**Kick-off: caged mini toy quadcopter**

An online toy brand wants a palm-sized indoor quadcopter for first-time pilots aged 8 and up. They fly in living rooms, so it will hit walls, ceilings, curtains and people. Plan on 150,000 a year.

What it must do:

- Hover for 9 minutes (0.15 h) per charge at 3.7 V, drawing 13 W, and still climb when the battery is half empty.
- Sense a wall or a hand on all four sides and back away.
- Keep a flat wall, a ceiling or an open palm off the turning blades, from the side and from above.
- Glow on top, and show at a glance which end is the front.
- Obey the brand's 2.4 GHz handset at 20 m indoors.

Limits:

- No more than 150 x 160 x 50 mm, to suit the brand's slim mailing carton, and no more than 75 g, so that a bump doesn't hurt.
- It must survive a 1 m drop onto a hard floor, in any attitude. Parcels get thrown, and broken blades come back as returns.
- The owner changes the battery without tools, and a broken propeller without sending the toy back.
- The battery charges on the brand's USB lead, which holds the charger for one lithium cell and ends in a keyed two-pin BT2.0 socket.
- It is sold under EN 71. A jammed rotor must stop by itself.

The maker is a toy moulder with hand assembly benches. Its toolroom allows at most four side actions in a mould. There is no soldering on the final assembly line, so anything soldered must arrive there finished.

The designer's answer:

## What the brief comes down to

Three demands pull against each other: 9 minutes at 13 W, a cage round every rotor, and 75 g.

- **Energy.** 13 W x 0.15 h = 1.95 Wh. A 700 mAh cell holds 0.7 x 3.7 = 2.6 Wh, so the flight uses 75 % of it.
- **Lift.** The mass budget is 59 g. Adding up the pieces comes nearer 65 g, so I size for 65 g, or 0.64 N.
- **Drop.** 0.065 kg x 9.81 x 1 m = 0.64 J, on any corner, guard or foot.

Four 55.4 mm propellers sweep 0.0096 m². The ideal hover power is then about 3.3 W, so motors, gears and blades may together be as poor as 26 % efficient. The aircraft comes to 131 x 141 mm, 19 mm inside both plan limits.

## Four choices that fix the layout

| Choice | Option | What happens | Result |
|---|---|---|---|
| Drive | 7 x 16 mm coreless motor straight on the propeller | Hover needs about 1.2 mN m; (1.2 / 0.436)² x 0.6 ohm = 4.5 W of heat a motor, 18 W in all | Over 13 W by itself |
| | Same motor through 3.11 : 1 | 0.5 W of heat a motor before gear losses | Chosen |
| Battery box, 37.2 x 31 mm | Square to the body | Its corners reach 1.7 mm under the rotor discs | Blocks the wash |
| | On the diagonal | Its end stays 2.2 mm clear of the nearest disc | Chosen |
| Guards | One piece with the frame | A 55 mm propeller can't pass a 14 mm cell, and the comb blocks the mould's way to the motor decks | No blade change |
| | Four separate guards | Each pulls off on three pegs | Chosen |
| Sensing | A receiver on each side | Three leads each, 12 more in the webs | More hand work |
| | Four infrared emitters fired in turn, one receiver in the middle | The receiver sits on the board | Chosen |

## Keeping blades and people apart

The bumper runs from z 27.5 to 34, level with the blade tips. Each opening is 60.8 mm across flats, which leaves 2.7 mm to the tips. The gap falls to 2.0 mm at the peg bosses and 1.7 mm at the tab of the pod cover. The honeycomb lies at z 36.8 to 38, and the hub ends at 32.5. It rises 0.25 mm in flight, so 4.05 mm remains.

## The rotor drive

The motor stands beside the propeller shaft, 5.55 mm inboard. Module 0.3 with 9 and 28 teeth gives that distance and the ratio.

- **Torque.** The winding turns 81,000 rpm at 3.7 V, which is 0.436 mN m/A. At 1.6 A, 0.436 x 1.6 x 3.11 = 2.2 mN m before losses, against the 1.8 needed flat out at 15,000 rpm.
- **Teeth.** The driver limit of 2.5 A gives 2.9 mN m after losses. On a 4.2 mm pitch radius that is 0.69 N.
- **Bearings.** Two sintered bushes, 8.6 mm from centre to centre, carry a 1.46 mm journal. If one took the whole rated tooth load, 0.46 N over 1.46 x 1.9 mm is 0.17 MPa at 1.15 m/s, light duty for sintered bronze.
- **Thrust.** The gear's hub bears up on the upper bush's flange, and the cover and its three screws pass the load to the frame.
- **Structure.** A hollow arm and two struts of 1.2 x 2.3 mm hold each pod. Flight loads are under 0.3 N a pod, so the drop governs. The stress in arm and struts when one foot takes the 0.64 J is still to be worked out.

A jam is read from the current. A comparator cuts each pulse at 2.5 A, and after 0.2 s the controller stops all four motors.

## Seeing on four sides, and being seen

The emitters look out of the webs at z 30.75. Echoes come in over the centre plate, whose top is at z 39.4, to a clear guide whose head starts at 40.4. A 45° cone turns the light down to the receiver. A black boot, and a baffle in each web, shut out the emitters' own light.

A translucent dome over the guide spreads the light of the board's lamps. A solid arrowhead in each front guard points forward, and coloured lamps shine through notches at the arm roots.

## Pieces, materials and processes

At 150,000 a year every plastic shape earns its own mould.

| Piece | Material | Process | What it asks of the shape |
|---|---|---|---|
| Frame | PP | injection moulding | parted at the bumper's crown; four slides core the emitter ports |
| Lower body, battery door | ABS | injection moulding | slides only for the hinge bores |
| Centre plate, pod covers, power button | ABS | injection moulding | straight draw |
| Dome, light guide | PC | injection moulding | 1 mm dome wall; polished steel for the guide |
| Four guards | PA6 | injection moulding | peg beads low enough to strip |
| Propellers, two of each hand | PP | injection moulding | blades 0.9 mm thick in the middle, so that they fill |
| Motor cups | PP | injection moulding | steps narrow downward |
| Feet, receiver boot | TPE | injection moulding | the feet's barbs strip |
| Spur gears; pinions | acetal; PA6 | injection moulding | wire-cut teeth in one mould half |
| Propeller shafts | C10C steel | cold heading, then grinding | collar upset from the wire; two knurls |
| Main board | FR4 | etched and populated | four layers, 0.8 mm |
| Cushions, barometer pad | foam | die cutting | flat outlines |

Bought in: motors in two senses, bushes, cell, BT2.0 plug pair, emitters, receiver, small connectors, switch and 19 tapping screws of 1.4 mm.

## Leads without a soldering iron

Two 0.8 mm leads from each motor run in the arm's 2.7 mm channel, under the cover's tail, and rise to a plug on the board. Emitter leads run inside the webs. No lead enters the space that the blades sweep. The battery leads are soldered when the board is made. The aerial is about 30 mm of wire, near a quarter wave at 2.4 GHz, and lies in the right-hand web.

## Building it and opening it again

1. With the frame on its back, press in the lower bushes. Add motors, shafts with gears, covers and cups, with three screws a pod.
2. On the bench, fit board, cell and door to the lower body.
3. With the frame on its back again, lay the emitters in their open cradles. The lower body closes them in with four screws.
4. From above, push in the plugs, then press on the propellers. Add dome and centre plate, with two screws from below.
5. Press in the guards.

For a new battery, the owner presses the latch. The door swings 121° and the cell comes out with its plug. For a new propeller, one guard pulls off. The centre plate reaches 3.4 mm over the rotor disc, so the owner turns a gap between two blades toward it before pulling the propeller up.

## Check against the brief

- **Size:** met, 131 x 141 x 45 mm against 150 x 160 x 50.
- **Mass:** met on paper, 59 g budgeted and about 65 g by adding up the pieces, against 75.
- **9 minutes at 3.7 V and 13 W:** to be tested; the cell holds 12 minutes' worth.
- **Climb on half charge:** to be tested. I estimate 94 g of thrust in free air and a tenth less in the cage, about 1.3 times the weight. That is a thin margin for quick recoveries; if it proves too thin, the mouldings must lose weight.
- **Wall, ceiling and palm:** met for flat surfaces; how far a hard push bends the comb, or a hit the bumper toward the tips, is to be tested.
- **Sensing, 20 m of radio, 1 m drop:** to be tested.
- **Glow and front marking:** met in the layout; legibility across a room to be tested.
- **Battery without tools:** met in the layout, by a finger latch. It bends about 1.5 mm over 12 mm, so 1.5 x 1 x 1.5 / 12² = 1.6 % strain in ABS; its life over repeated openings is to be tested. **BT2.0 lead:** met, the cell's own leads end in the keyed plug.
- **Propeller change:** met in the layout; the force to pull off guard and propeller is to be tested.
- **EN 71 and the jam stop:** to be tested.
- **Side actions:** met, four in the frame and fewer elsewhere. **No soldering on the line:** met, if motors, emitters and cells arrive with their leads and plugs fitted.
- **150,000 a year:** the processes suit it, but four pods make 600,000 covers a year; mould cavities, bench hours and cost have yet to be worked out.

Weak spots: a fingertip fits through a 14 mm cell and can reach a blade, and the rotors are open from below. Smaller cells and a grid below would add mass and drag, and at 75 g the 85 g of caged thrust is only 1.13 times the weight, before that drag. So the blades' leading edges, the ones that strike, are rounded to a radius of 0.3 mm; a bevel would leave a face 0.3 mm wide with a sharp corner on top. The rim of the tip is cut square, 0.75 to 0.9 mm thick. Before release, a strike at full speed with edge and tip must be shown not to break the skin of a dummy finger, and the climb on half charge tested with these blades. If the skin breaks, smaller cells and a grid below must go in, with stronger motors to lift them. The rotors have no speed sensors, so a slow loss of thrust shows only in how the aircraft flies; that stays open until the controller warns when hover takes more throttle than when new, which isn't in the model yet.

design.py (build123d, millimetres) builds the pieces and their assembly, and ends with product, the parts list, where each made piece names the folder of its shop programs. Its other words: bodies: what moves as one, the first standing still; joins: how the copies of a body hold; joints: a tree, each at 0 in the pose drawn; after: joints that move first; holds_by: the pair that keeps a setting, or hand, or load; lifted: off the floor for this move; stops: copies that meet at the end of a range; couples: gears, screws, belts and cables; followers: pushed along until they touch; cables: drawn only; order: each copy with the way it comes from, and how far; show: about six seconds of the product at work; comes_out: pulls right out; limbs: a latch, tab or flap that bends as part of its piece; yearly: how many are made in a year; spec: the ratings, loads, sizes and flows of such a product; drives: what moves each axis; balances: it walks, flies, swims or balances. Part 1 of 2:

FILE: design.py
"""Caged toy quadcopter with four geared rotors, a lit dome and infrared sensing on four sides. The front is -x."""

from functools import cache
from math import acos, atan2, cos, degrees, hypot, radians, sin, tan

from build123d import *


# Rotors: name -> (side in x, side in y, angle of the first blade)
ROTOR_X, ROTOR_Y = 33, 35.5
ROTORS = {"front left": (-1, -1, 47), "front right": (-1, 1, 90), "rear right": (1, 1, 107), "rear left": (1, -1, 73)}
CORNERS = [(sx, sy) for sx, sy, _ in ROTORS.values()]
REACH = hypot(ROTOR_X, ROTOR_Y)
DIAGONAL = degrees(atan2(ROTOR_Y, ROTOR_X))

# Mouldings and screws
DRAFT, RIB_DRAFT = 1, 0.6
PP_WALL, ABS_WALL, PC_WALL = 0.8, 0.9, 1.0
SCREW_D, SCREW_SHORT, SCREW_LONG, SCREW_HINGE = 1.4, 5, 9, 12
PILOT_D, CLEAR_D, BOSS_D = 1.15, 1.6, 3.0
LEAD_IN, INSIDE_R, RIB_W = 0.3, 0.3, 1.1

# Bumper and webs; a lobe's sizes are measured from its rotor axis to its flats
RIM_BOTTOM, RIM_MID, RIM_TOP = 27.5, 30.75, 34
LOBE, LOBE_CORNER = 30.4, 15
RIM_LAND, RIM_OUT, RIM_CROWN_R, RIM_CROWN = 31, 32.5, 9, (2, 19)  # the crown spans these angles
UPPER_DRAFT = 3
NOTCH_X_R, NOTCH_Y_R = 7, 12
CHANNEL_X, CHANNEL_Y = 37.7, 49.9  # the hollow webs end at the emitters' flanges
HATCH_R = 17  # opening under the dome
PORT_D = 3.1  # the cradle behind each port is as wide, and takes a 3 mm round LED
LED_D, LED_L, LED_FLANGE_D, LED_FLANGE, LED_PITCH, LED_LEG = 3, 4.16, 3.8, 1, 2.54, 1.2
CRADLE_L, BAFFLE_BACK, BAFFLE_PLAY = LED_L + 0.15, 7.2, 0.15
FORK_SCREWS = [(40.9, 3.1), (-40.9, -3.1), (-3.3, 53.2), (3.3, -53.2)]
FORK_PINS = [(x, -y) for x, y in FORK_SCREWS]
FORK_PIN_D, FORK_PIN_H = 1.4, 2.5
TOWERS = [(19.9, -4.1), (-19.9, 4.1)]  # screws through lower body and board into the centre plate

# Guards: a leg is (direction, side), here for the lobes on the +y side
COMB_SIDE, BAR_W, BAR_H, BAR_EDGE, COMB_CORNER = 8.8, 1, 1.2, 0.35, 0.6
GUARD_TOP = 38
BAR_MID = GUARD_TOP - BAR_H / 2
LEG_OFFSET, LEG_START = COMB_SIDE * cos(radians(30)), 2.5 * COMB_SIDE
LEG_BEND_AT, LEG_BEND_R, LEG_BEND, STUB_L = 26, 7.2, 52, 0.9
TOE_AT, TOE_D, TOE_H = 31.3, 2, 0.5
PEG_AT, PEG_D, PEG_HOLE_D, PEG_BOSS_D, PEG_BOTTOM = 30.6, 1.8, 1.71, 3.6, 27.6  # the bosses stand 2 clear of the blade tips
PEG_BEAD_D, PEG_ROOM_D, PEG_RELIEF = 1.86, 2, 0.9  # the ramped bead strips from the mould at 3 %, and springs out under the bore
PEG_LEGS = {-1: [(30, 1), (90, 1), (210, 1)], 1: [(150, -1), (30, -1), (330, -1)]}
SHORT_LEG = {-1: (330, -1), 1: (210, 1)}

# Pods: u runs from the rotor axis toward the middle of the aircraft, w across
DECK_BOTTOM, DECK_TOP, COVER_TOP = 17.1, 18, 22
COVER_UNDER = COVER_TOP - ABS_WALL
POD_OUTLINE = [(-6.8, 6.8, 2.5), (10.2, 7.9, 3.5), (14.2, 2.4, 5.5)]  # u, w, corner radius
POD_END, COVER_END, ARM_W, ARM_CHANNEL_W = 17.4, 17.2, 4.8, 2.7
OUTER_SCREWS, INNER_SCREW = [(-4.3, 4.3), (-4.3, -4.3)], (13.3, 0)
OUTER_SEAT, INNER_SEAT, INNER_BOSS_BOTTOM = COVER_TOP - 0.1, 21.2, 14.8
HEAD_ROOM_D, RING_D, RING_H = 3.0, 4.4, 0.5
VENTS_U, VENT_W, VENT_L, VENT_AT, VENT_BOTTOM = (4, 8), 1.3, 3.8, 6.2, 20.4
SIGHT_HOLE_D = 3.6
ARM_BEND_AT, ARM_TOP_R, ARM_BOTTOM_R = 17.5, 15, 17
TAB_AT, TAB_W, TAB_FLARE, TAB_DRAFT, TAB_TOP = 30.3, 10, 2, 0.8, RIM_TOP - 0.1
CHIMNEY_IN, CHIMNEY_OUT, CHIMNEY_SILL = 31.4, 32.3, 30.3  # the leads rise here behind the cover's tab
STRUT_W, STRUT_H, STRUT_RISE, STRUT_BLEND_R, STRUT_FLARE_END = 1.2, 2.3, 7.2, 1.5, 11
DOWELS, DOWEL_HOLE_D, DOWEL_D, DOWEL_PROUD = [(6, 6.3), (6, -6.3)], 1.3, 1.26, 0.9  # the cover's pins line up both bushes, and straddle the cup
NOTCH_TOP = DECK_TOP + STRUT_H + 0.15
CUP_STEPS = [(11.5, -6, 6), (4.5, -3.3, 4.8), (1, -1, 4.5)]  # bottom, outer end, half width
CUP_INNER_END = 11.4
FOOT_D, FOOT_STEM_D, FOOT_HOLE_D, FOOT_BARB_D, FOOT_SQUEEZE = 7, 2.5, 2.4, 3.0, 0.3
CUP_VENT_W, CUP_VENT_END = 1.5, 1.8
LEAD_SLOT, LEAD_SLOT_SIDE = (6.1, 8.9, 1.2), 2.4  # the motor's leads dip into the cup's floor where they pass the rim of the can
AIR_SLOT, AIR_SLOT_SIDE, CUP_WINDOW_W = (-2.3, 1.7, 2.2), 3.6, 5  # rotor wash passes through the deck and along the motor's can

# Drive: one spur stage from a coreless motor to the propeller shaft
MODULE, PINION_TEETH, GEAR_TEETH, SHIFT, DEDENDUM, BACKLASH, PINION_TIP_CUT = 0.3, 9, 28, 0.4, 1.25, 0.05, 0.04
MOTOR_AT = MODULE * (PINION_TEETH + GEAR_TEETH) / 2
RATIO = GEAR_TEETH / PINION_TEETH
MOTOR_D, MOTOR_L, MOTOR_TOP, MOTOR_NOSE_D, MOTOR_SHAFT_D, MOTOR_SHAFT_L = 7, 16, 18.6, 2.5, 1, 2.8
MOTOR_NOSE, MOTOR_RECESS = 0.5, 0.4
SLEEVE_BOTTOM, SLEEVE_BORE, SLEEVE_SEAT, SLIT_W, SLIT_END = 12.5, 6.95, 2.8, 2, 10.8
PINION_BOTTOM, PINION_H, PINION_BORE, MOTOR_KNURL_D = 19.25, 1.6, 0.98, 1.05
GEAR_BOTTOM, GEAR_H, GEAR_HUB_D, GEAR_HUB_BOTTOM, GEAR_BORE = 19.25, 1.3, 3, 18.8, 1.47
GEAR_HUB_TOP = GEAR_BOTTOM + GEAR_H  # in flight the shaft rises 0.25, until the hub bears on the upper bush's flange
GEAR_WEB, GEAR_DISH_D, GEAR_HOLES, GEAR_HOLE_D = 0.8, 5.6, 5, 1
SHAFT_D, SHAFT_BOTTOM, SHAFT_TOP, SHAFT_SEAT_D, KNURL_D, COLLAR_D, COLLAR_H = 1.5, 11.8, 29, 1.3, 1.55, 2.8, 0.5
BUSH_BORE, BUSH_D, BUSH_FLANGE_D, BUSH_FLANGE, BUSH_SEAT_D, BUSH_L = SHAFT_D, 2.5, 3.2, 0.3, 2.46, 1.6  # short and 8.6 apart, they bear 0.18 of offset
JOURNAL_PLAY = 0.04  # the journals are ground this much under the stock bush's 1.5 H7 bore
JOURNAL_D = BUSH_BORE - JOURNAL_PLAY
COVER_BOSS_D, TOWER_BORE, TOWER_TOP = 5.2, 2.1, GEAR_HUB_BOTTOM - COLLAR_H

# Propeller; a blade row is radius, leading edge (y, z), trailing edge (y, z)
HUB_BOTTOM, HUB_WIDEST, HUB_TOP, HUB_D = 23, 28, 32.5, 4.8
HUB_BORE = 1.24  # press fit on the shaft's knurl
HUB_GROOVE_D, HUB_PIP_D, HUB_GROOVE = 3.3, 1.3, 1.2
PROP_R, BLADES, CAMBER = 27.7, 3, 0.04
BLADE_T, BLADE_SHOULDER, BLADE_EDGE, BEVEL = 0.9, 0.75, 0.3, 0.05  # a thinner blade would not fill
NOSE_W, NOSE_STEPS = 0.45, (0.1, 0.25)  # the leading edge can strike a finger, so it is rounded to a radius of 0.3
BLADE_ROWS = [(1, 1.5, 31.6, -8.2, 23.2), (4.5, 3.3, 31.8, -8.1, 23.5), (8, 4.4, 31.9, -7.6, 24.1), (12, 4.7, 31.8, -6.8, 24.8),
              (16, 4.7, 31.6, -6.0, 25.8), (20, 4.4, 31.3, -5.1, 27.0), (24, 3.8, 31.0, -4.0, 28.3), (28, 2.9, 30.7, -2.7, 29.5)]
ROOT_CUT = [(1.2, -1.6), (8.4, -7.9)]
TIP_R = 3.8

# Centre plate and dome
PLATE, PLATE_CORNER, PLATE_BOTTOM, PLATE_EDGE = 23.3, 14, 37.2, 0.6
PLATE_CROWN, PLATE_SLOPE, PLATE_HOLE_R, PLATE_LIP, PLATE_BEVEL = 39.6, 7, 17.5, 38.95, 15
NECK_R, NECK_WALL, NECK_TOP = 18.5, 1.1, 38.8
LIGHT_W, LIGHT_TOP, LIGHT_R, LIGHT_SWING = 7, 36.6, 14.4, -3.5  # a coloured lamp shines through the neck at each arm's root
DOME_R, DOME_EDGE_R, DOME_SHOULDER, DOME_TOP = 17.2, 2.4, 40.2, 45
DOME_FLANGE_R, DOME_FLANGE_TOP, DOME_LEG_D, DOME_LEGS = 18.3, 38, 1.6, (25, 115, 205, 295)

# Lower body; the battery box lies along the diagonal from front left to rear right
BELLY_WALL, BELLY_X, BELLY_Y, BELLY_LOBE = 1, 42.6, 54.9, 30.7
BELLY_BOTTOM, BELLY_TOP = RIM_BOTTOM - BELLY_WALL, RIM_TOP - PP_WALL - 0.1  # its pins and baffles end just under the frame's roof
BOX_L, BOX_W, BOX_CORNER, BOX_WALL, BOX_BOTTOM = 37.2, 31, 3.5, 1.1, 18.5
DOOR_BOTTOM, DOOR_EDGE, DOOR_WALL = 14.7, 2.8, 1
WELL_ENDS, WELL_W, WELL_CORNER, WELL_FLOOR = (-12.2, 16.7), 16.4, 2, 11.8  # a well in the door takes the plug and the slack of its leads
HINGE_X, HINGE_Y, HINGE_Z, KNUCKLE_R, KNUCKLE_L, LUG_R, LUG_W, LUG_GAP = 1.3, 17.45, 19.3, 1.75, 5.5, 1.5, 3.1, 6
DOOR_OPENS = 121.4  # it then lies against the front right motor cup
LATCH_X, LATCH_W, LATCH_PLAY, LATCH_HEAD, BARB, LATCH_BENDS = -9, 6, 0.25, 1.5, 0.55, 7
LATCH_TIP, CATCH_BEVEL = 0.5, 0.5  # the barb's ramp runs up to this land, and meets a bevel under the catch
WINDOW_L, WINDOW_END, LEAD_SLIT_Y, LEAD_SLIT_END, LEAD_GRIP = 6.8, -12, -12.9, -1.2, 0.1
CELL_T, CELL_W, POUCH_L, CELL_BOARD, CELL_Y = 10, 25, 30, 3.6, 1.2  # pouch of size 102530
CELL_L, CELL_BOARD_INSET = POUCH_L + CELL_BOARD, 2.5
STAND_OFFS = [(-13.6, BOX_BOTTOM), (12, 22.5)]  # x and lower end of the ribs that keep a way for the leads beside the cell
CUSHION_SIZE, CUSHION_CORNER, CUSHION_X = (18, 7, 1.1), 2, -CELL_BOARD / 2  # over the cell, beside it and between it and the plug, each squeezed by a third
BATTERY_PLUG, BATTERY_PLUG_AT, BATTERY_PITCH = (7, 6.4, 3.2), (1.5, -2.6, WELL_FLOOR), 2  # length, width and thickness of each half
CELL_BOTTOM = DOOR_BOTTOM + DOOR_WALL
BUTTON_X, BUTTON_D, BUTTON_FLANGE, BUTTON_BOTTOM, BUTTON_PROUD, BUTTON_PLAY = 25.8, 3, 0.7, 24.7, 0.9, 0.3
SWITCH_H, SWITCH_TRAVEL = 1.6, 0.2
BUTTON_TRAVEL = BUTTON_PLAY + SWITCH_TRAVEL

# Main board with its sockets, pads and leads
BOARD_Z, BOARD_T, BOARD_LOBE, BOARD_X, BOARD_Y = 31, 0.8, 31.7, (-22.6, 28.6), 20.5
BOARD_TOP = BOARD_Z + BOARD_T
BOARD_PINS, BOARD_PIN_D = [(1.9, 17.6), (-1.9, -17.6)], 1.5
SOCKET_R, SOCKET_SWING, SOCKET_SIZE, SOCKET_PITCH, SOCKET_PIN_Y, PLUG_PROUD = 13.3, 19, (4.25, 3.2, 4.2), 1.25, -0.45, 1
MOTOR_SOCKET_SIZE, MOTOR_SOCKET_MOUTH, MOTOR_PITCH, MOTOR_PLUG_H = (4.2, 4.5, 1.2), -2.5, 1.2, 1.55
BATTERY_PADS, BATTERY_HOLE_D = [(-0.3, -11.3), (-0.6, -14.6)], 1.15
BAROMETER_AT, BAROMETER_H = (-7.5, 0.5), 0.95
PAD_SIZE, PAD_ARCH = (6.2, 3, 3), (2.8, 0.8)  # a foam bridge: its feet are glued to the board, and its arch lies dry on the sensor's port
LEAD_D, MOTOR_LEAD_D, BATTERY_LEAD_D, PLUG_GRIP = 0.6, 0.8, 1.3, 0.04  # the battery leads are 0.5 mm2 in a thin jacket
AERIAL_PAD, AERIAL_END = (0.5, 13.4), 41.5
BOARD_HOLES = [(CLEAR_D, TOWERS), (BOARD_PIN_D + 0.2, BOARD_PINS)]

# Infrared receiver: a cone above the plate's rim turns level echoes down into it, and a black boot shuts out stray light
RECEIVER_AT, RECEIVER_SIZE, RECEIVER_LENS_D, RECEIVER_H = (-0.2, -6.6), (4, 5, 2.5), 3, 4
GUIDE_D, GUIDE_HEAD_D, GUIDE_BOTTOM, GUIDE_APEX, GUIDE_TOP = 3.6, 5.2, 36, 40.6, 42.8
BOOT_WALL, BOOT_TOP, BOOT_GRIP, BOOT_NOTCH = 0.8, 38.5, 0.2, (3.6, 0.6)

PODS = [Location((sx * ROTOR_X, sy * ROTOR_Y), degrees(atan2(-sy * ROTOR_Y, -sx * ROTOR_X))) for sx, sy in CORNERS]
ARMS = [degrees(atan2(sy * ROTOR_Y, sx * ROTOR_X)) for sx, sy in CORNERS]
BOX = Rot(0, 0, DIAGONAL)
PORTS = [(0, CHANNEL_X), (90, CHANNEL_Y), (180, CHANNEL_X), (270, CHANNEL_Y)]


def polar(radius, angle):
    return radius * cos(radians(angle)), radius * sin(radians(angle))


def lean(height, draft=DRAFT):
    return height * tan(radians(draft))


def drafted(sketch, start, end, draft=DRAFT, mode=Mode.ADD):
    """Extrudes a plan sketch from one height to another, narrowing as it goes."""
    neutral = Plane((0, 0, start), z_dir=(0, 0, end - start))
    solids = [Solid.extrude(Pos(0, 0, start) * face, (0, 0, end - start)) for face in sketch.faces()]
    add([solid.draft(solid.faces().sort_by(Axis.Z)[1:-1], neutral, draft) for solid in solids], mode=mode)


def straight(sketch, start, end, mode=Mode.ADD):
    """Extrudes a plan sketch from one height to another."""
    extrude(Pos(0, 0, start) * sketch, amount=abs(end - start), dir=(0, 0, 1 if end > start else -1), mode=mode)


def cored(sketch, mouth, floor, draft=DRAFT):
    """Takes out a drafted pocket whose floor is rounded into its walls."""
    with BuildPart() as pocket:
        drafted(sketch, mouth, floor, draft)
        fillet(pocket.edges().group_by(Axis.Z)[-1 if floor > mouth else 0], INSIDE_R)
    add(pocket.part, mode=Mode.SUBTRACT)


def discs(d, *points):
    with BuildSketch() as sketch:
        with Locations(*(points or [(0, 0)])):
            Circle(d / 2)
    return sketch.sketch


def block(x0, x1, width, y=0, corner=0):
    with BuildSketch() as sketch:
        with Locations(((x0 + x1) / 2, y)):
            RectangleRounded(x1 - x0, width, corner) if corner else Rectangle(x1 - x0, width)
    return sketch.sketch


def rounded(corners):
    """A polygon from rows of x, y and corner radius."""
    with BuildSketch() as sketch:
        Polygon(*[corner[:2] for corner in corners], align=None)
        for x, y, *radius in corners:
            if any(radius):
                fillet(sketch.vertices().sort_by_distance((x, y, 0))[0], radius[0])
    return sketch.sketch


def both_sides(corners):
    """Completes the corners of a half outline about the x axis."""
    return [(x, -y, *rest) for x, y, *rest in corners] + corners[::-1]


# ---------------------------------------------------------------- frame

def lobe(sx, sy, size):
    """A rotor's opening: a rounded hexagon with one more flat that faces the middle."""
    normals = [0, 60, 120, 180, 180 + DIAGONAL, 240, 300, 360]
    corners = [polar(size / cos(radians(b - a) / 2), (a + b) / 2) for a, b in zip(normals, normals[1:])]
    return rounded([(sx * (ROTOR_X + x), sy * (ROTOR_Y + y), LOBE_CORNER + size - LOBE) for x, y in corners][::sx * sy])


def bumper_outline(size):
    side, corner, shrink = size / cos(radians(30)), LOBE_CORNER + size - LOBE, RIM_OUT - size
    quarter = [(ROTOR_X + (side - ROTOR_Y) / tan(radians(30)), 0, NOTCH_X_R + shrink), (ROTOR_X + size, ROTOR_Y - side / 2, corner),
               (ROTOR_X + size, ROTOR_Y + side / 2, corner), (ROTOR_X, ROTOR_Y + side, corner), (0, ROTOR_Y + side - ROTOR_X * tan(radians(30)), NOTCH_Y_R + shrink)]
    half = quarter + [(-x, y, r) for x, y, r in quarter[-2:0:-1]]
    return rounded(half + [(-x, -y, r) for x, y, r in half])


def between_lobes(size, x0, x1, y):
    """The cross of the body and its four webs."""
    with BuildSketch() as cross:
        add(block(x0, x1, 2 * y))
        for sx, sy in CORNERS:
            add(lobe(sx, sy, size), mode=Mode.SUBTRACT)
    return cross.sketch


def peg_places(sx, sy):
    """Where a guard's pegs stand, from its rotor axis."""
    places = [Vector(PEG_AT, side * LEG_OFFSET).rotate(Axis.Z, way) for way, side in PEG_LEGS[sx]]
    return [(p.X, sy * p.Y) for p in places]


def peg_bosses():
    return [(sx * ROTOR_X + x, sy * ROTOR_Y + y) for sx, sy in CORNERS for x, y in peg_places(sx, sy)]


def strut_places():
    """Each strut's place, and the distance from its rotor axis to the bumper."""
    to_corner = (LOBE - LOBE_CORNER) / cos(radians(30)) + LOBE_CORNER
    return [(Location((sx * ROTOR_X, sy * ROTOR_Y), angle), wall) for sx, sy in CORNERS for angle, wall in ((90 - 90 * sx, LOBE), (90 * sy, to_corner))]


def strut(wall):
    knee, top, half = wall - STRUT_RISE, DECK_TOP + STRUT_H, STRUT_W / 2
    profile = rounded([(7, DECK_TOP), (knee + 0.5, DECK_TOP, 7), (wall + 1.5, RIM_BOTTOM - 0.7), (wall + 1.5, RIM_BOTTOM + 1.2),
                       (wall + 0.7, RIM_BOTTOM + 1.2), (knee - 0.4, top, 5), (7, top)])
    reach, low = half + STRUT_BLEND_R - 0.15, RIM_BOTTOM + 0.1 - STRUT_BLEND_R
    blend = block(-reach, reach, STRUT_BLEND_R + 0.2, low + STRUT_BLEND_R / 2 + 0.1) - discs(2 * STRUT_BLEND_R, (reach, low), (-reach, low))
    with BuildPart() as flare:
        straight(rounded(both_sides([(7, 2.4), (9.2, half - 0.05, 3), (STRUT_FLARE_END, half - 0.05)])), DECK_BOTTOM, DECK_TOP)
        ramp = rounded([(9, DECK_BOTTOM), (STRUT_FLARE_END, DECK_BOTTOM), (STRUT_FLARE_END, DECK_TOP - 0.1)])
        extrude(Plane.XZ * ramp, amount=STRUT_W, both=True, mode=Mode.SUBTRACT)
    with BuildPart() as bar:
        extrude(Plane.XZ * profile, amount=STRUT_W, both=True)
        drafted(block(0, REACH, STRUT_W), DECK_TOP, RIM_MID, RIB_DRAFT, Mode.INTERSECT)
        # it blends into the bumper's underside and flares into the deck
        extrude(Plane.YZ.offset(wall + 0.05) * blend, amount=0.65)
        add(flare.part)
    return bar.part


def pod_outline(inset=0):
    with BuildSketch() as outline:
        add(rounded(both_sides([*POD_OUTLINE, (POD_END + 2 * inset, ARM_W / 2)])))
        if inset:
            offset(amount=-inset, kind=Kind.INTERSECTION)
    return outline.sketch


def on_arc(radius, lowest, u):
    """The point at u on an arc of the arm that leaves the height 'lowest' level."""
    return u, lowest + radius - (radius**2 - (u - ARM_BEND_AT) ** 2) ** 0.5


def arm_side(start, floor, radius, back, top):
    """Side view of the arm or its channel: level, up a curve, then up the chimney."""
    foot, head = on_arc(radius, floor, back - 1.8), on_arc(ARM_TOP_R + ABS_WALL, COVER_UNDER, TAB_AT + 0.4)
    with BuildSketch(Plane.XZ) as side:
        with BuildLine():
            Line((start, floor), (ARM_BEND_AT, floor))
            RadiusArc((ARM_BEND_AT, floor), foot, -radius)
            if top:
                Polyline(foot, (back, RIM_BOTTOM + 0.3), (back, CHIMNEY_SILL), (back + 2, CHIMNEY_SILL), (back + 2, top), (start, top), (start, floor))
            else:
                Polyline(foot, (back, RIM_BOTTOM), (back, head[1]), head)
                RadiusArc(head, (ARM_BEND_AT, COVER_UNDER), ARM_TOP_R + ABS_WALL)
                Polyline((ARM_BEND_AT, COVER_UNDER), (start, COVER_UNDER), (start, floor))
        make_face()
    return side.sketch


@cache
def arm_channel():
    with BuildPart() as channel:
        extrude(arm_side(POD_END - 1.5, DECK_TOP, ARM_BOTTOM_R - ABS_WALL, CHIMNEY_IN, RIM_TOP + 1), amount=ARM_W, both=True)
        drafted(block(0, REACH, ARM_CHANNEL_W + 2 * lean(RIM_TOP + 2 - DECK_TOP, RIB_DRAFT)), RIM_TOP + 2, DECK_BOTTOM, RIB_DRAFT, Mode.INTERSECT)
    return channel.part


@cache
def pod_and_arm():
    motor, lip_top = (MOTOR_AT, 0), MOTOR_TOP + PP_WALL
    with BuildPart() as pod:
        # arm and chimney
        extrude(arm_side(POD_END - 0.5, DECK_BOTTOM, ARM_BOTTOM_R, CHIMNEY_OUT - 0.1, None), amount=ARM_W, both=True)
        drafted(block(POD_END - 0.1, REACH, ARM_W - 0.1), DECK_BOTTOM, RIM_TOP, RIB_DRAFT, Mode.INTERSECT)
        drafted(block(TAB_AT + 0.5, CHIMNEY_OUT, ARM_W + 0.1), RIM_TOP, RIM_BOTTOM - 0.1, RIB_DRAFT)
        # deck with its screw bosses, and a keel under the neck
        straight(pod_outline(), DECK_BOTTOM, DECK_TOP)
        drafted(discs(BOSS_D, *OUTER_SCREWS), DECK_TOP, COVER_UNDER)
        drafted(discs(BOSS_D - 0.2, INNER_SCREW), DECK_TOP, INNER_SEAT - ABS_WALL)
        drafted(discs(BOSS_D - 0.2, INNER_SCREW), DECK_BOTTOM, INNER_BOSS_BOTTOM)
        keel = rounded([(INNER_SCREW[0] + 1, DECK_BOTTOM + 0.3), (INNER_SCREW[0] + 1, INNER_BOSS_BOTTOM + 0.3), (POD_END + 3, DECK_BOTTOM + 0.7)])
        extrude(Plane.XZ * keel, amount=PP_WALL / 2, both=True)
        # slit sleeve for a 7 mm motor can, with a lip for it to stop on, and the bearing tower
        drafted(discs(MOTOR_D + 2 * PP_WALL, motor), DECK_BOTTOM, SLEEVE_BOTTOM)
        drafted(discs(BUSH_D + 2 * PP_WALL + 0.1), DECK_BOTTOM, SLEEVE_BOTTOM)
        straight(discs(MOTOR_D + 2 * PP_WALL, motor) & block(MOTOR_AT - 0.5, REACH, 20), DECK_TOP, lip_top)
        straight(discs(SLEEVE_BORE, motor), SLEEVE_BOTTOM, MOTOR_TOP, Mode.SUBTRACT)
        drafted(discs(SLEEVE_BORE, motor), MOTOR_TOP - SLEEVE_SEAT, SLEEVE_BOTTOM, -RIB_DRAFT, Mode.SUBTRACT)
        drafted(discs(SLEEVE_BORE + LEAD_IN, motor), SLEEVE_BOTTOM, SLEEVE_BOTTOM + 1, 15, Mode.SUBTRACT)
        straight(discs(MOTOR_D - 2, motor), DECK_TOP, lip_top, Mode.SUBTRACT)
        drafted(block(MOTOR_AT, SLIT_END, SLIT_W), SLEEVE_BOTTOM, lip_top + 0.1, mode=Mode.SUBTRACT)
        # the lower bush sits in the tower's foot, and the shaft's collar rests on its head until the rotor lifts
        straight(discs(COLLAR_D + 0.6), DECK_TOP, TOWER_TOP)
        drafted(discs(TOWER_BORE), DECK_TOP, SLEEVE_BOTTOM, -RIB_DRAFT, Mode.SUBTRACT)
        drafted(discs(TOWER_BORE), DECK_TOP, TOWER_TOP, -20, Mode.SUBTRACT)
        straight(discs(BUSH_SEAT_D), SLEEVE_BOTTOM, SLEEVE_BOTTOM + BUSH_L + 0.2, Mode.SUBTRACT)
        drafted(discs(BUSH_SEAT_D), SLEEVE_BOTTOM + LEAD_IN, SLEEVE_BOTTOM, -20, Mode.SUBTRACT)
        # holes for the cover's screws and pins, and air slots
        straight(discs(CLEAR_D, *OUTER_SCREWS), DECK_BOTTOM, COVER_UNDER, Mode.SUBTRACT)
        straight(discs(DOWEL_HOLE_D, *DOWELS), DECK_BOTTOM, DECK_TOP, Mode.SUBTRACT)
        for side in (1, -1):
            straight(block(*AIR_SLOT, side * AIR_SLOT_SIDE, 0.8), DECK_BOTTOM, DECK_TOP, Mode.SUBTRACT)
        drafted(discs(PILOT_D, INNER_SCREW), INNER_SEAT - ABS_WALL, INNER_SEAT - SCREW_SHORT - 0.6, RIB_DRAFT, Mode.SUBTRACT)
    return pod.part


@cache
def web_hollow():
    with BuildPart() as hollow:
        drafted(between_lobes(LOBE + PP_WALL, -CHANNEL_X, CHANNEL_X, CHANNEL_Y), RIM_BOTTOM, RIM_TOP - PP_WALL, RIB_DRAFT)
    return hollow.part


def port(angle, behind, length=4):
    with BuildPart() as bore:
        extrude(Plane.YZ.offset(behind + CRADLE_L - 0.1) * discs(PORT_D, (0, RIM_MID)), amount=length)
    return Rot(0, 0, angle) * bore.part


def cradle(angle, behind):
    """An emitter's seat behind its port, open from below with a lead-in"""
    r = PORT_D / 2
    with BuildSketch(Plane.YZ.offset(behind - 0.2)) as section:
        with BuildLine():
            RadiusArc((-r, RIM_MID), (r, RIM_MID), r)
            Polyline((r, RIM_MID), (r + 0.05, RIM_BOTTOM + 0.5), (r + 0.2, RIM_BOTTOM), (-r - 0.2, RIM_BOTTOM), (-r - 0.05, RIM_BOTTOM + 0.5), (-r, RIM_MID))
        make_face()
    with BuildPart() as seat:
        extrude(section.sketch, amount=2 * CRADLE_L, dir=(1, 0, 0))
        drafted(block(0, behind + CRADLE_L, 2 * PORT_D), RIM_BOTTOM, RIM_TOP, RIB_DRAFT, Mode.INTERSECT)
    return Rot(0, 0, angle) * seat.part


@cache
def make_frame():
    half = RIM_TOP - RIM_MID
    with BuildSketch(Plane((ROTOR_X, ROTOR_Y, RIM_MID), (1, 0, 0), (0, -1, 0))) as belt:
        with BuildLine():
            for way in (1, -1):
                crown = JernArc((RIM_OUT, 0), polar(1, way * (90 + RIM_CROWN[0])), RIM_CROWN_R, way * (RIM_CROWN[1] - RIM_CROWN[0]))
                edge_r = (half - abs((crown @ 1).Y)) / (1 - sin(radians(RIM_CROWN[1])))
                edge = JernArc(crown @ 1, crown % 1, edge_r, way * (90 - RIM_CROWN[1]))
                Polyline(edge @ 1, (RIM_LAND - 0.2, way * half), (RIM_LAND - 0.2, 0))
        make_face()
    with BuildPart() as bosses:
        drafted(discs(PEG_BOSS_D, *peg_bosses()), RIM_BOTTOM, RIM_MID)
        straight(bumper_outline(RIM_LAND - 0.3), RIM_BOTTOM, RIM_MID, Mode.INTERSECT)
    with BuildPart() as frame:
        # bumper, convex outside, with the four openings
        straight(bumper_outline(RIM_LAND), RIM_BOTTOM, RIM_TOP)
        sweep(belt.sketch, bumper_outline(RIM_LAND).wire())
        for sx, sy in CORNERS:
            waist = LOBE + lean(RIM_MID - RIM_BOTTOM)
            drafted(lobe(sx, sy, waist), RIM_MID, RIM_BOTTOM, mode=Mode.SUBTRACT)
            drafted(lobe(sx, sy, waist + lean(half, UPPER_DRAFT)), RIM_TOP, RIM_MID, UPPER_DRAFT, Mode.SUBTRACT)
        # body and webs, hollow from below, with the sensor ports
        add(web_hollow(), mode=Mode.SUBTRACT)
        straight(discs(2 * HATCH_R), RIM_MID, RIM_TOP, Mode.SUBTRACT)
        straight(discs(BOSS_D + 0.6, *TOWERS), RIM_TOP - PP_WALL, RIM_TOP, Mode.SUBTRACT)
        add([cradle(*place) for place in PORTS], mode=Mode.SUBTRACT)
        add([port(*place) for place in PORTS], mode=Mode.SUBTRACT)
        drafted(discs(PILOT_D, *FORK_SCREWS), RIM_BOTTOM, BELLY_BOTTOM + SCREW_SHORT + 0.8, RIB_DRAFT, Mode.SUBTRACT)
        drafted(discs(FORK_PIN_D + 0.3, *FORK_PINS), RIM_BOTTOM, RIM_BOTTOM + FORK_PIN_H + 1, RIB_DRAFT, Mode.SUBTRACT)
        # bosses for the guards' pegs, half sunk in the bumper, with a groove above and a relief below
        add(bosses.part)
        straight(discs(PEG_HOLE_D, *peg_bosses()), RIM_BOTTOM, RIM_MID, Mode.SUBTRACT)
        drafted(discs(PEG_ROOM_D, *peg_bosses()), RIM_MID, RIM_TOP, -RIB_DRAFT, Mode.SUBTRACT)
        straight(discs(PEG_ROOM_D, *peg_bosses()), RIM_BOTTOM, RIM_BOTTOM + PEG_RELIEF, Mode.SUBTRACT)
        # pods on their arms and struts
        add([pod * pod_and_arm() for pod in PODS])
        add([pod * arm_channel() for pod in PODS], mode=Mode.SUBTRACT)
        add([place * strut(wall) for place, wall in strut_places()])
    return frame.part


# ---------------------------------------------------------------- guards

def honeycomb(pointer):
    """Seven cells; in a front guard the middle one has a cross and a solid arrow head."""
    centres = [(0, 0), *(polar(2 * LEG_OFFSET, 60 * k) for k in range(6))]
    with BuildSketch() as windows:
        with Locations(*centres):
            RegularPolygon(LEG_OFFSET - BAR_W / 2, 6, major_radius=False, rotation=30)
        if pointer:
            for angle in (30, -30):
                Rectangle(2 * COMB_SIDE, BAR_W, rotation=angle, mode=Mode.SUBTRACT)
            Polygon((0, 0), polar(COMB_SIDE, -30), polar(COMB_SIDE, 30), align=None, mode=Mode.SUBTRACT)
        fillet(windows.vertices(), COMB_CORNER)
    with BuildSketch() as comb:
        with Locations(*centres):
            RegularPolygon(LEG_OFFSET + BAR_W / 2, 6, major_radius=False, rotation=30)
        fillet(comb.vertices(), COMB_CORNER)
        add(windows.sketch, mode=Mode.SUBTRACT)
    return comb.sketch


def leg_line(start=LEG_START):
    with BuildLine(Plane.XZ) as line:
        level = Line((start, BAR_MID), (LEG_BEND_AT, BAR_MID))
        JernArc(level @ 1, (1, 0), LEG_BEND_R, -LEG_BEND)
    return line.wire()


def under_leg(drop, width, length=LEG_BEND_R):
    """All that lies under a leg's centre line, lowered by a drop, for a length before its bend."""
    radius = LEG_BEND_R - drop
    with BuildSketch(Plane.XZ) as side:
        with Locations((LEG_BEND_AT, BAR_MID - LEG_BEND_R)):
            Circle(radius)
            Rectangle(length, 2 * radius, align=(Align.MAX, Align.CENTER))
    with BuildPart() as room:
        extrude(side.sketch, amount=width / 2, both=True)
    return room.part


def guard_peg():
    r, bead, post, neck = PEG_D / 2, PEG_BEAD_D / 2, PEG_D / 2 + lean(RIM_TOP - RIM_MID, RIB_DRAFT), RIM_BOTTOM + PEG_RELIEF
    section = rounded([(0, PEG_BOTTOM), (r - 0.2, PEG_BOTTOM), (bead, neck - 0.35), (bead, neck - 0.2), (r, neck), (r, RIM_MID),
                       (post, RIM_TOP), (post, GUARD_TOP), (0, GUARD_TOP)])
    with BuildPart() as peg:
        revolve(Pos(PEG_AT, 0) * Plane.XZ * section, Axis((PEG_AT, 0, 0), (0, 0, 1)))
        add(under_leg(-0.1, 2 * PEG_D), mode=Mode.INTERSECT)
    return peg.part


def guard_leg(peg):
    section = Plane.YZ.offset(LEG_START - 0.1) * block(-BAR_W / 2, BAR_W / 2, BAR_H, BAR_MID, BAR_EDGE + 0.05)
    gusset = rounded([(TOE_AT - 2.9, BAR_MID - 0.7), (TOE_AT - 1.3, RIM_TOP + 1.2, 2), (TOE_AT - 1.1, RIM_TOP),
                      (TOE_AT + 0.8, RIM_TOP), (TOE_AT + 0.8, RIM_TOP + 0.65), (TOE_AT - 0.9, BAR_MID - 1.5)])
    with BuildPart() as leg:
        straight(discs(TOE_D, (TOE_AT, 0)), RIM_TOP, RIM_TOP + TOE_H)
        fillet(leg.edges().sort_by(Axis.Z)[-1], 0.25)
        sweep(section, leg_line(LEG_START - 0.1))
        extrude(Plane.XZ * gusset, amount=BAR_W / 2 - 0.05, both=True)
        if peg:
            add(guard_peg())
    return leg.part


@cache
def guard(sx):
    with BuildPart() as field:
        straight(honeycomb(sx < 0), GUARD_TOP - BAR_H, GUARD_TOP)
        fillet(field.edges().group_by(Axis.Z)[0] + field.edges().group_by(Axis.Z)[-1], BAR_EDGE)
        legs = [(way, side) for way in range(30, 360, 60) for side in (1, -1) if (way, side) != SHORT_LEG[sx]]
        add([Rot(0, 0, way) * Pos(0, side * LEG_OFFSET) * guard_leg((way, side) in PEG_LEGS[sx]) for way, side in legs])
        # the leg that faces the centre plate is a stub
        way, side = SHORT_LEG[sx]
        section = Plane.YZ.offset(LEG_START) * block(0.03 - BAR_W / 2, BAR_W / 2 - 0.03, BAR_H - 0.06, BAR_MID, BAR_EDGE + 0.05)
        extrude(Rot(0, 0, way) * Pos(0, side * LEG_OFFSET) * section, amount=STUB_L)
    return field.part


def make_front_right_guard():
    return guard(-1)


def make_rear_right_guard():
    return guard(1)


def make_front_left_guard():
    return mirror(guard(-1), Plane.XZ)


def make_rear_left_guard():
    return mirror(guard(1), Plane.XZ)


# ---------------------------------------------------------------- pods

def tail_line(depth):
    """Side view of the cover's tail at a depth under its upper face: level, up a curve, then upright."""
    u = TAB_AT - ABS_WALL + depth
    bend = on_arc(ARM_TOP_R + depth, COVER_TOP - depth, u)
    with BuildLine() as line:
        Line((POD_END - 2, COVER_TOP - depth), (ARM_BEND_AT, COVER_TOP - depth))
        RadiusArc((ARM_BEND_AT, COVER_TOP - depth), bend, -ARM_TOP_R - depth)
        Line(bend, (u + lean(RIM_TOP - bend[1], TAB_DRAFT), TAB_TOP))
    return line.wire()


def tail_side():
    with BuildSketch(Plane.XZ) as side:
        with BuildLine():
            front, back = tail_line(0), tail_line(ABS_WALL)
            add([front, back])
            for end in (0, 1):
                Line(front @ end, back @ end)
        make_face()
    return side.sketch


def strut_notches():
    return [Rot(0, 0, angle) * block(6, 10, STRUT_W + 0.8) for angle in (135, -135)]


@cache
def make_pod_cover():
    with BuildSketch() as vents:
        with Locations(*[(u, side * VENT_AT) for u in VENTS_U for side in (1, -1)]):
            RectangleRounded(VENT_W, VENT_L, 0.5)
    flare = rounded(both_sides([(POD_END - 3, ARM_W / 2 - 0.15), (TAB_AT - TAB_FLARE - 1.3, ARM_W / 2 - 0.15), (TAB_AT - 1.3, TAB_W / 2), (TAB_AT + 2, TAB_W / 2)]))
    with BuildPart() as tail:
        revolve(Rot(0, 0, -15) * tail_side(), Axis.Z, 30)
        drafted(flare, COVER_UNDER, RIM_TOP, RIB_DRAFT, Mode.INTERSECT)
    with BuildPart() as cover:
        drafted(pod_outline(), DECK_TOP, COVER_TOP)
        straight(block(COVER_END, REACH, 20), DECK_TOP, COVER_TOP, Mode.SUBTRACT)
        fillet(cover.edges().group_by(Axis.Z)[-1].sort_by(Axis.X)[:-1], 0.7)
        cored(pod_outline(ABS_WALL), DECK_TOP, COVER_UNDER)
        add(tail.part)
        # bush boss, and the seats of the three screws
        straight(discs(COVER_BOSS_D), COVER_TOP, COVER_UNDER + BUSH_L)
        fillet(cover.edges(Select.LAST).filter_by(GeomType.CIRCLE).sort_by(Axis.Z)[-1], 0.4)
        straight(discs(BUSH_SEAT_D), DECK_TOP, RIM_TOP, Mode.SUBTRACT)
        drafted(discs(BUSH_SEAT_D + 0.2), COVER_UNDER, COVER_UNDER + 0.5, 20, Mode.SUBTRACT)
        drafted(discs(RING_D, *OUTER_SCREWS), COVER_TOP - 0.2, COVER_TOP + RING_H, 10)
        straight(discs(HEAD_ROOM_D, *OUTER_SCREWS), OUTER_SEAT, RIM_TOP, Mode.SUBTRACT)
        straight(discs(HEAD_ROOM_D + 1.4, INNER_SCREW), INNER_SEAT - ABS_WALL, COVER_UNDER)
        straight(discs(HEAD_ROOM_D, INNER_SCREW), INNER_SEAT, RIM_TOP, Mode.SUBTRACT)
        straight(discs(CLEAR_D, *OUTER_SCREWS, INNER_SCREW), DECK_TOP, RIM_TOP, Mode.SUBTRACT)
        # two pins that find the deck
        tip = DECK_BOTTOM - DOWEL_PROUD
        drafted(discs(DOWEL_D + 0.3, *DOWELS), COVER_UNDER, DECK_TOP)
        straight(discs(DOWEL_D, *DOWELS), DECK_TOP, tip + LEAD_IN)
        drafted(discs(DOWEL_D, *DOWELS), tip + LEAD_IN, tip, 30)
        # sight hole over the pinion, vents, and notches for the struts
        straight(discs(SIGHT_HOLE_D, (MOTOR_AT, 0)), DECK_TOP, RIM_TOP, Mode.SUBTRACT)
        straight(vents.sketch, VENT_BOTTOM, RIM_TOP, Mode.SUBTRACT)
        for notch in strut_notches():
            straight(notch, DECK_TOP, NOTCH_TOP, Mode.SUBTRACT)
    return cover.part


def cup_outline(step, inset=0):
    _, end, half = CUP_STEPS[step]
    inner_half, inner_end = (half - 0.6, half, half)[step] - inset, CUP_INNER_END - 0.25 * step - inset
    return rounded(both_sides([(end + inset, half - inset, (1.7, 2.6, 2.6)[step] - inset), (inner_end, inner_half, inner_half - 0.4)]))


@cache
def cup_window():
    """The cup is open toward the middle of the aircraft, where the wash sweeps the motor's can"""
    with BuildPart() as window:
        drafted(block(MOTOR_AT + 2, CUP_INNER_END + 2, CUP_WINDOW_W), DECK_BOTTOM, CUP_STEPS[1][0] + 2 * PP_WALL, 3)
    return window.part


@cache
def make_motor_cup():
    tops = [DECK_BOTTOM, *(bottom for bottom, _, _ in CUP_STEPS)]
    floor = CUP_STEPS[0][0] + PP_WALL
    with BuildPart() as cup:
        for step in range(3):
            drafted(cup_outline(step), tops[step], tops[step + 1])
        fillet(cup.edges().group_by(Axis.Z)[0], 0.8)
        for step in range(3):
            drafted(cup_outline(step, PP_WALL), tops[step] + PP_WALL * (step > 0), tops[step + 1] + PP_WALL, mode=Mode.SUBTRACT)
        # two ribs steady the motor's rear end, and two keep the lower bush in its seat
        for side in (1, -1):
            rib = block(CUP_STEPS[1][1] + PP_WALL / 2, -0.5, PP_WALL, side * (SHAFT_D + PP_WALL + 0.3) / 2)
            drafted(rib, tops[2] + PP_WALL, SLEEVE_BOTTOM - BUSH_FLANGE - 0.1, RIB_DRAFT)
            drafted(block(MOTOR_AT - 0.4, MOTOR_AT + 0.4, 0.6, side * (MOTOR_D / 2 + 0.3)), tops[3] + PP_WALL, tops[2] + PP_WALL)
        drafted(discs(BOSS_D - 0.1, *OUTER_SCREWS), floor, DECK_BOTTOM)
        drafted(discs(PILOT_D, *OUTER_SCREWS), DECK_BOTTOM, OUTER_SEAT - SCREW_LONG - 0.6, RIB_DRAFT, Mode.SUBTRACT)
        straight(discs(FOOT_HOLE_D, (MOTOR_AT, 0)), 0, floor, Mode.SUBTRACT)
        # a slot under each of the motor's leads
        for side in (1, -1):
            drafted(block(*LEAD_SLOT, side * LEAD_SLOT_SIDE, 0.5), tops[3], tops[3] + PP_WALL, mode=Mode.SUBTRACT)
        # vent slot in the lowest step
        drafted(block(CUP_STEPS[0][1], CUP_VENT_END, CUP_VENT_W + 0.1, corner=0.6), 0, tops[2] + PP_WALL, RIB_DRAFT, Mode.SUBTRACT)
        add(cup_window(), mode=Mode.SUBTRACT)
    return cup.part


@cache
def make_foot():
    """Its barb holds it in the cup, and its tip bears on the motor's rear cap."""
    sole, tip = CUP_STEPS[-1][0], MOTOR_TOP - MOTOR_L + MOTOR_RECESS + FOOT_SQUEEZE
    section = rounded([(0, 0), (FOOT_D / 2, 0, 0.5), (FOOT_D / 2, sole), (FOOT_STEM_D / 2, sole), (FOOT_STEM_D / 2, sole + PP_WALL),
                       (FOOT_BARB_D / 2, sole + PP_WALL), (FOOT_BARB_D / 2, sole + PP_WALL + 0.3), (0.9, tip), (0, tip)])
    with BuildPart() as foot:
        revolve(Plane.XZ * section, Axis.Z)
    return foot.part


# ---------------------------------------------------------------- drive

def toothed(teeth, shift, tip_cut=0):
    """Involute teeth of 20 degrees, the first on +x."""
    pitch = MODULE * teeth / 2
    base, tip, root = pitch * cos(radians(20)), pitch + MODULE * (1 + shift) - tip_cut, pitch - MODULE * (DEDENDUM - shift)
    involute = lambda r: degrees(tan(acos(base / r)) - acos(base / r))
    thick = MODULE * (radians(90) + 2 * shift * tan(radians(20))) - BACKLASH
    half = lambda r: degrees(thick / pitch / 2) + involute(pitch) - involute(max(r, base))
    flank = [base, (base + tip) / 2, tip]
    with BuildSketch() as wheel:
        with BuildLine():
            for k in range(teeth):
                at = 360 * k / teeth
                for way in (1, -1):
                    Line(polar(root, at + way * half(root)), polar(base, at + way * half(base)))
                    ThreePointArc(*[polar(r, at + way * half(r)) for r in flank])
                RadiusArc(polar(tip, at - half(tip)), polar(tip, at + half(tip)), -tip)
                RadiusArc(polar(root, at + half(root)), polar(root, at + 360 / teeth - half(root)), -root)
        make_face()
    return wheel.sketch


@cache
def make_spur_gear():
    middle = GEAR_BOTTOM + GEAR_H / 2
    with BuildPart() as gear:
        straight(toothed(GEAR_TEETH, -SHIFT), GEAR_BOTTOM, GEAR_BOTTOM + GEAR_H)
        for way in (1, -1):
            straight(discs(GEAR_DISH_D), middle + way * GEAR_WEB / 2, middle + way * GEAR_H, Mode.SUBTRACT)
        straight(discs(GEAR_HUB_D), GEAR_HUB_BOTTOM, GEAR_HUB_TOP)
        holes = [polar((GEAR_HUB_D + GEAR_DISH_D) / 4, 360 * k / GEAR_HOLES) for k in range(GEAR_HOLES)]
        straight(discs(GEAR_HOLE_D, *holes), GEAR_BOTTOM, GEAR_HUB_TOP, Mode.SUBTRACT)
        straight(discs(GEAR_BORE), GEAR_HUB_BOTTOM, GEAR_HUB_TOP, Mode.SUBTRACT)
        drafted(discs(GEAR_BORE + 0.3), GEAR_HUB_BOTTOM, GEAR_HUB_BOTTOM + 0.4, 30, Mode.SUBTRACT)
    return gear.part


@cache
def make_pinion():
    with BuildPart() as pinion:
        straight(toothed(PINION_TEETH, SHIFT, PINION_TIP_CUT), 0, PINION_H)
        straight(discs(PINION_BORE), 0, PINION_H, Mode.SUBTRACT)
        drafted(discs(PINION_BORE + 0.2), 0, 0.25, 30, Mode.SUBTRACT)
    return pinion.part


def shaft_profile(journal_d=JOURNAL_D):
    """Radius and height from end to end; both seats are knurled, the gear stops on the collar and the propeller on the step."""
    r, seat, collar = journal_d / 2, SHAFT_SEAT_D / 2, GEAR_HUB_BOTTOM - COLLAR_H
    return [(0, SHAFT_BOTTOM), (r - 0.2, SHAFT_BOTTOM), (r, SHAFT_BOTTOM + LEAD_IN), (r, collar), (COLLAR_D / 2, collar), (COLLAR_D / 2, GEAR_HUB_BOTTOM),
            (KNURL_D / 2, GEAR_HUB_BOTTOM), (KNURL_D / 2, GEAR_HUB_TOP - 0.1), (r, GEAR_HUB_TOP), (r, HUB_BOTTOM - 0.2),
            (seat, HUB_BOTTOM), (seat, SHAFT_TOP - LEAD_IN), (seat - 0.15, SHAFT_TOP), (0, SHAFT_TOP)]


@cache
def make_propeller_shaft():
    with BuildPart() as shaft:
        revolve(Plane.XZ * rounded(shaft_profile()), Axis.Z)
    return shaft.part

def on_camber(row, share, off=0):
    """The point of a section at a share of its chord from the trailing edge, and a distance off its camber line."""
    _, lead_y, lead_z, trail_y, trail_z = row
    chord_y, chord_z = lead_y - trail_y, lead_z - trail_z
    chord = hypot(chord_y, chord_z)
    return trail_y + share * chord_y - off * chord_z / chord, trail_z + share * chord_z + 4 * share * (1 - share) * CAMBER * chord + off * chord_y / chord


def blade_section(row):
    """Cambered, with a round leading edge and a bevelled trailing edge."""
    nose, shoulder = (1 - step / hypot(row[1] - row[3], row[2] - row[4]) for step in NOSE_STEPS)
    stations = [(nose, NOSE_W), (shoulder, BLADE_SHOULDER), (0.5, BLADE_T), (BEVEL, BLADE_SHOULDER), (0, BLADE_EDGE)]
    back, face = ([on_camber(row, share, way * thick / 2) for share, thick in stations] for way in (1, -1))
    with BuildSketch(Plane.YZ.offset(row[0])) as section:
        with BuildLine():
            ThreePointArc(*back[1:4])
            Polyline(back[3], back[4], face[4], face[3])
            ThreePointArc(*face[1:4])
            Line(face[1], face[0])
            ThreePointArc(face[0], on_camber(row, 1), back[0])
            Line(back[0], back[1])
        make_face()
    return section.sketch


@cache
def make_propeller_ccw():
    plan = rounded([(ROOT_CUT[0][0], 6), *ROOT_CUT, (ROOT_CUT[1][0], -10), (PROP_R - 6, -10), (PROP_R - 6, -5),
                    (PROP_R, -2.9, TIP_R), (PROP_R, 3.1, TIP_R), (PROP_R - 6, 4.6), (PROP_R - 6, 6)])
    with BuildPart() as blade:
        loft([blade_section(row) for row in BLADE_ROWS])
        straight(plan, HUB_BOTTOM - 2, RIM_TOP, Mode.INTERSECT)
    with BuildPart() as propeller:
        drafted(discs(HUB_D), HUB_WIDEST, HUB_BOTTOM, 3)
        drafted(discs(HUB_D), HUB_WIDEST, HUB_TOP, RIB_DRAFT)
        fillet(propeller.edges().sort_by(Axis.Z)[-1], 0.3)
        with PolarLocations(0, BLADES):
            add(blade.part)
        straight(discs(HUB_GROOVE_D) - discs(HUB_PIP_D), HUB_TOP - HUB_GROOVE, HUB_TOP, Mode.SUBTRACT)
        straight(discs(HUB_BORE), HUB_BOTTOM, SHAFT_TOP + 0.6, Mode.SUBTRACT)
        drafted(discs(HUB_BORE + 0.1), HUB_BOTTOM, HUB_BOTTOM + 0.5, 10, Mode.SUBTRACT)
    return propeller.part


def make_propeller_cw():
    return mirror(make_propeller_ccw(), Plane.XZ)


# ---------------------------------------------------------------- centre

def plate_outline(inset=0):
    return rounded([(*polar((PLATE - inset) / cos(radians(30)), 30 + 60 * k), PLATE_CORNER - inset) for k in range(6)])


def plate_cone(depth):
    """All under the plate's sloping top, lowered by a depth."""
    height = lambda r: PLATE_CROWN - depth - lean(r - PLATE_HOLE_R, PLATE_SLOPE)
    with BuildPart() as cone:
        revolve(Plane.XZ * rounded([(0, RIM_MID), (30, RIM_MID), (30, height(30)), (15, height(15)), (0, height(15))]), Axis.Z)
    return cone.part


@cache
def make_centre_plate():
    with BuildPart() as room:
        drafted(plate_outline(ABS_WALL + 0.1), PLATE_BOTTOM, PLATE_CROWN, 2)
        add(plate_cone(ABS_WALL + 0.1), mode=Mode.INTERSECT)
    with BuildPart() as plate:
        drafted(plate_outline(), PLATE_BOTTOM, PLATE_CROWN + 1, 4)
        add(plate_cone(0), mode=Mode.INTERSECT)
        straight(discs(2 * PLATE_HOLE_R), RIM_TOP, DOME_TOP, Mode.SUBTRACT)
        top = plate.faces().filter_by(GeomType.CONE).sort_by(SortBy.AREA)[-1]
        fillet([edge for edge in top.edges() if all(hypot(v.X, v.Y) > PLATE_HOLE_R + 1 for v in edge.vertices())], PLATE_EDGE)
        # the lip round the dome is bevelled
        bevel = [(0, PLATE_LIP), (PLATE_HOLE_R, PLATE_LIP), (PLATE, PLATE_LIP + lean(PLATE - PLATE_HOLE_R, PLATE_BEVEL)), (0, DOME_TOP)]
        revolve(Plane.XZ * rounded(bevel), Axis.Z, mode=Mode.SUBTRACT)
        add(room.part, mode=Mode.SUBTRACT)
        # neck that stands on the frame, with a seat for the dome's flange, and two screw bosses
        neck = [(PLATE_HOLE_R, DOME_FLANGE_TOP), (NECK_R, DOME_FLANGE_TOP), (NECK_R + 0.06, RIM_TOP), (NECK_R + NECK_WALL + 0.06, RIM_TOP),
                (NECK_R + NECK_WALL + 0.12, NECK_TOP), (PLATE_HOLE_R, NECK_TOP)]
        revolve(Plane.XZ * rounded(neck), Axis.Z)
        for angle in ARMS:
            straight(Rot(0, 0, angle) * block(PLATE_HOLE_R, NECK_R + 2, LIGHT_W), RIM_TOP, LIGHT_TOP, Mode.SUBTRACT)
        drafted(discs(BOSS_D + 0.2, *TOWERS), NECK_TOP - 0.2, BOARD_TOP)
        drafted(discs(PILOT_D, *TOWERS), BOARD_TOP, PLATE_BOTTOM, RIB_DRAFT, Mode.SUBTRACT)
    return plate.part


@cache
def make_dome():
    bottom, rise = DOME_FLANGE_TOP - PC_WALL, DOME_TOP - DOME_SHOULDER
    inner = DOME_R - DOME_EDGE_R
    crown_r = (inner**2 + rise**2 - DOME_EDGE_R**2) / (2 * (rise - DOME_EDGE_R))
    blend = degrees(acos(inner / (crown_r - DOME_EDGE_R)))
    with BuildSketch(Plane.XZ) as section:
        with BuildLine():
            for wall in (0, PC_WALL):
                CenterArc((inner, DOME_SHOULDER), DOME_EDGE_R - wall, 0, blend)
                CenterArc((0, DOME_TOP - crown_r), crown_r - wall, blend, 90 - blend)
            Line((0, DOME_TOP), (0, DOME_TOP - PC_WALL))
            Polyline((DOME_R, DOME_SHOULDER), (DOME_R + 0.05, DOME_FLANGE_TOP), (DOME_FLANGE_R, DOME_FLANGE_TOP), (DOME_FLANGE_R, bottom),
                     (DOME_R - PC_WALL + 0.08, bottom), (DOME_R - PC_WALL, DOME_SHOULDER))
        make_face()
    with BuildPart() as dome:
        revolve(section.sketch, Axis.Z)
        drafted(discs(DOME_LEG_D, *[polar(DOME_FLANGE_R - DOME_LEG_D / 2 - 0.05, angle) for angle in DOME_LEGS]), bottom, RIM_TOP)
    return dome.part


# ---------------------------------------------------------------- belly

BOX_LEAN = lean(BELLY_BOTTOM - BOX_BOTTOM, RIB_DRAFT)
BAY_SIDE = BOX_W / 2 - BOX_WALL + BOX_LEAN / 2  # half way up
LATCH_CATCH, LATCH_ROOT = RIM_BOTTOM + LATCH_PLAY, DOOR_BOTTOM + DOOR_WALL
LATCH_FACE = BOX_LEAN - BOX_W / 2 - lean(LATCH_CATCH - BOX_BOTTOM, RIB_DRAFT)
CATCH_EDGE = LATCH_FACE - 0.15


def box_outline(inset=0):
    return block(inset - BOX_L / 2, BOX_L / 2 - inset, BOX_W - 2 * inset, corner=BOX_CORNER - inset)


def across(x, length, y0, y1, corner=0):
    """A rectangle that is centred on x and runs from one y to another."""
    return block(x - length / 2, x + length / 2, y1 - y0, (y0 + y1) / 2, corner)


@cache
def belly_windows():
    """Openings from above: round the arms, and for the door's barb and the battery socket, with a slit that grips its leads."""
    top = RIM_BOTTOM + 0.1
    with BuildPart() as windows:
        for pod, (sx, sy) in zip(PODS, CORNERS):
            drafted(pod * block(TAB_AT - 2, CHIMNEY_OUT + 0.3, ARM_W + 0.5), top, COVER_TOP if sx == sy else BELLY_BOTTOM)
            if sx == sy:
                straight(pod * block(TAB_AT - 2, TAB_AT + 0.1, TAB_W + 0.4), top, BELLY_BOTTOM + 0.2)
        straight(BOX * across(HINGE_X + (LUG_GAP + LUG_W) / 2, LUG_W + 0.4, HINGE_Y + 0.5, HINGE_Y + 3), top, BELLY_BOTTOM - 0.8)
        straight(BOX * across(LATCH_X, WINDOW_L, CATCH_EDGE, WINDOW_END), top, BELLY_BOTTOM)
        straight(BOX * block(LATCH_X, LEAD_SLIT_END, BATTERY_LEAD_D - LEAD_GRIP, LEAD_SLIT_Y, 0.5), top, BELLY_BOTTOM)
    return windows.part


def catch_bevel():
    """The lead-in under the catch's edge, which the latch reaches from outside on the door's arc"""
    section = rounded([(CATCH_EDGE - CATCH_BEVEL, BELLY_BOTTOM), (CATCH_EDGE + 0.1, BELLY_BOTTOM), (CATCH_EDGE, BELLY_BOTTOM + CATCH_BEVEL)])
    with BuildPart() as bevel:
        extrude(Plane.YZ.offset(LATCH_X) * section, amount=WINDOW_L / 2, both=True)
    return bevel.part


def hinge_bore(d):
    with BuildPart() as bore:
        extrude(Plane.YZ.offset(HINGE_X) * discs(d, (HINGE_Y, HINGE_Z)), amount=SCREW_HINGE, both=True)
    return bore.part


def hinge_lug(x):
    with BuildSketch(Plane.YZ.offset(x)) as side:
        add(discs(2 * LUG_R, (HINGE_Y, HINGE_Z)))
        add(rounded([(BOX_W / 2 - 0.6, BELLY_BOTTOM), (BOX_W / 2 - 0.6, BOX_BOTTOM), (HINGE_Y, BOX_BOTTOM), (HINGE_Y + LUG_R, HINGE_Z),
                     (HINGE_Y + LUG_R + BOX_LEAN, BELLY_BOTTOM)]))
    with BuildPart() as lug:
        extrude(side.sketch, amount=LUG_W, both=True)
        drafted(across(x, LUG_W, 0, BOX_W), BELLY_BOTTOM, DOOR_BOTTOM, RIB_DRAFT, Mode.INTERSECT)
        add(hinge_bore(PILOT_D), mode=Mode.SUBTRACT)
    return lug.part
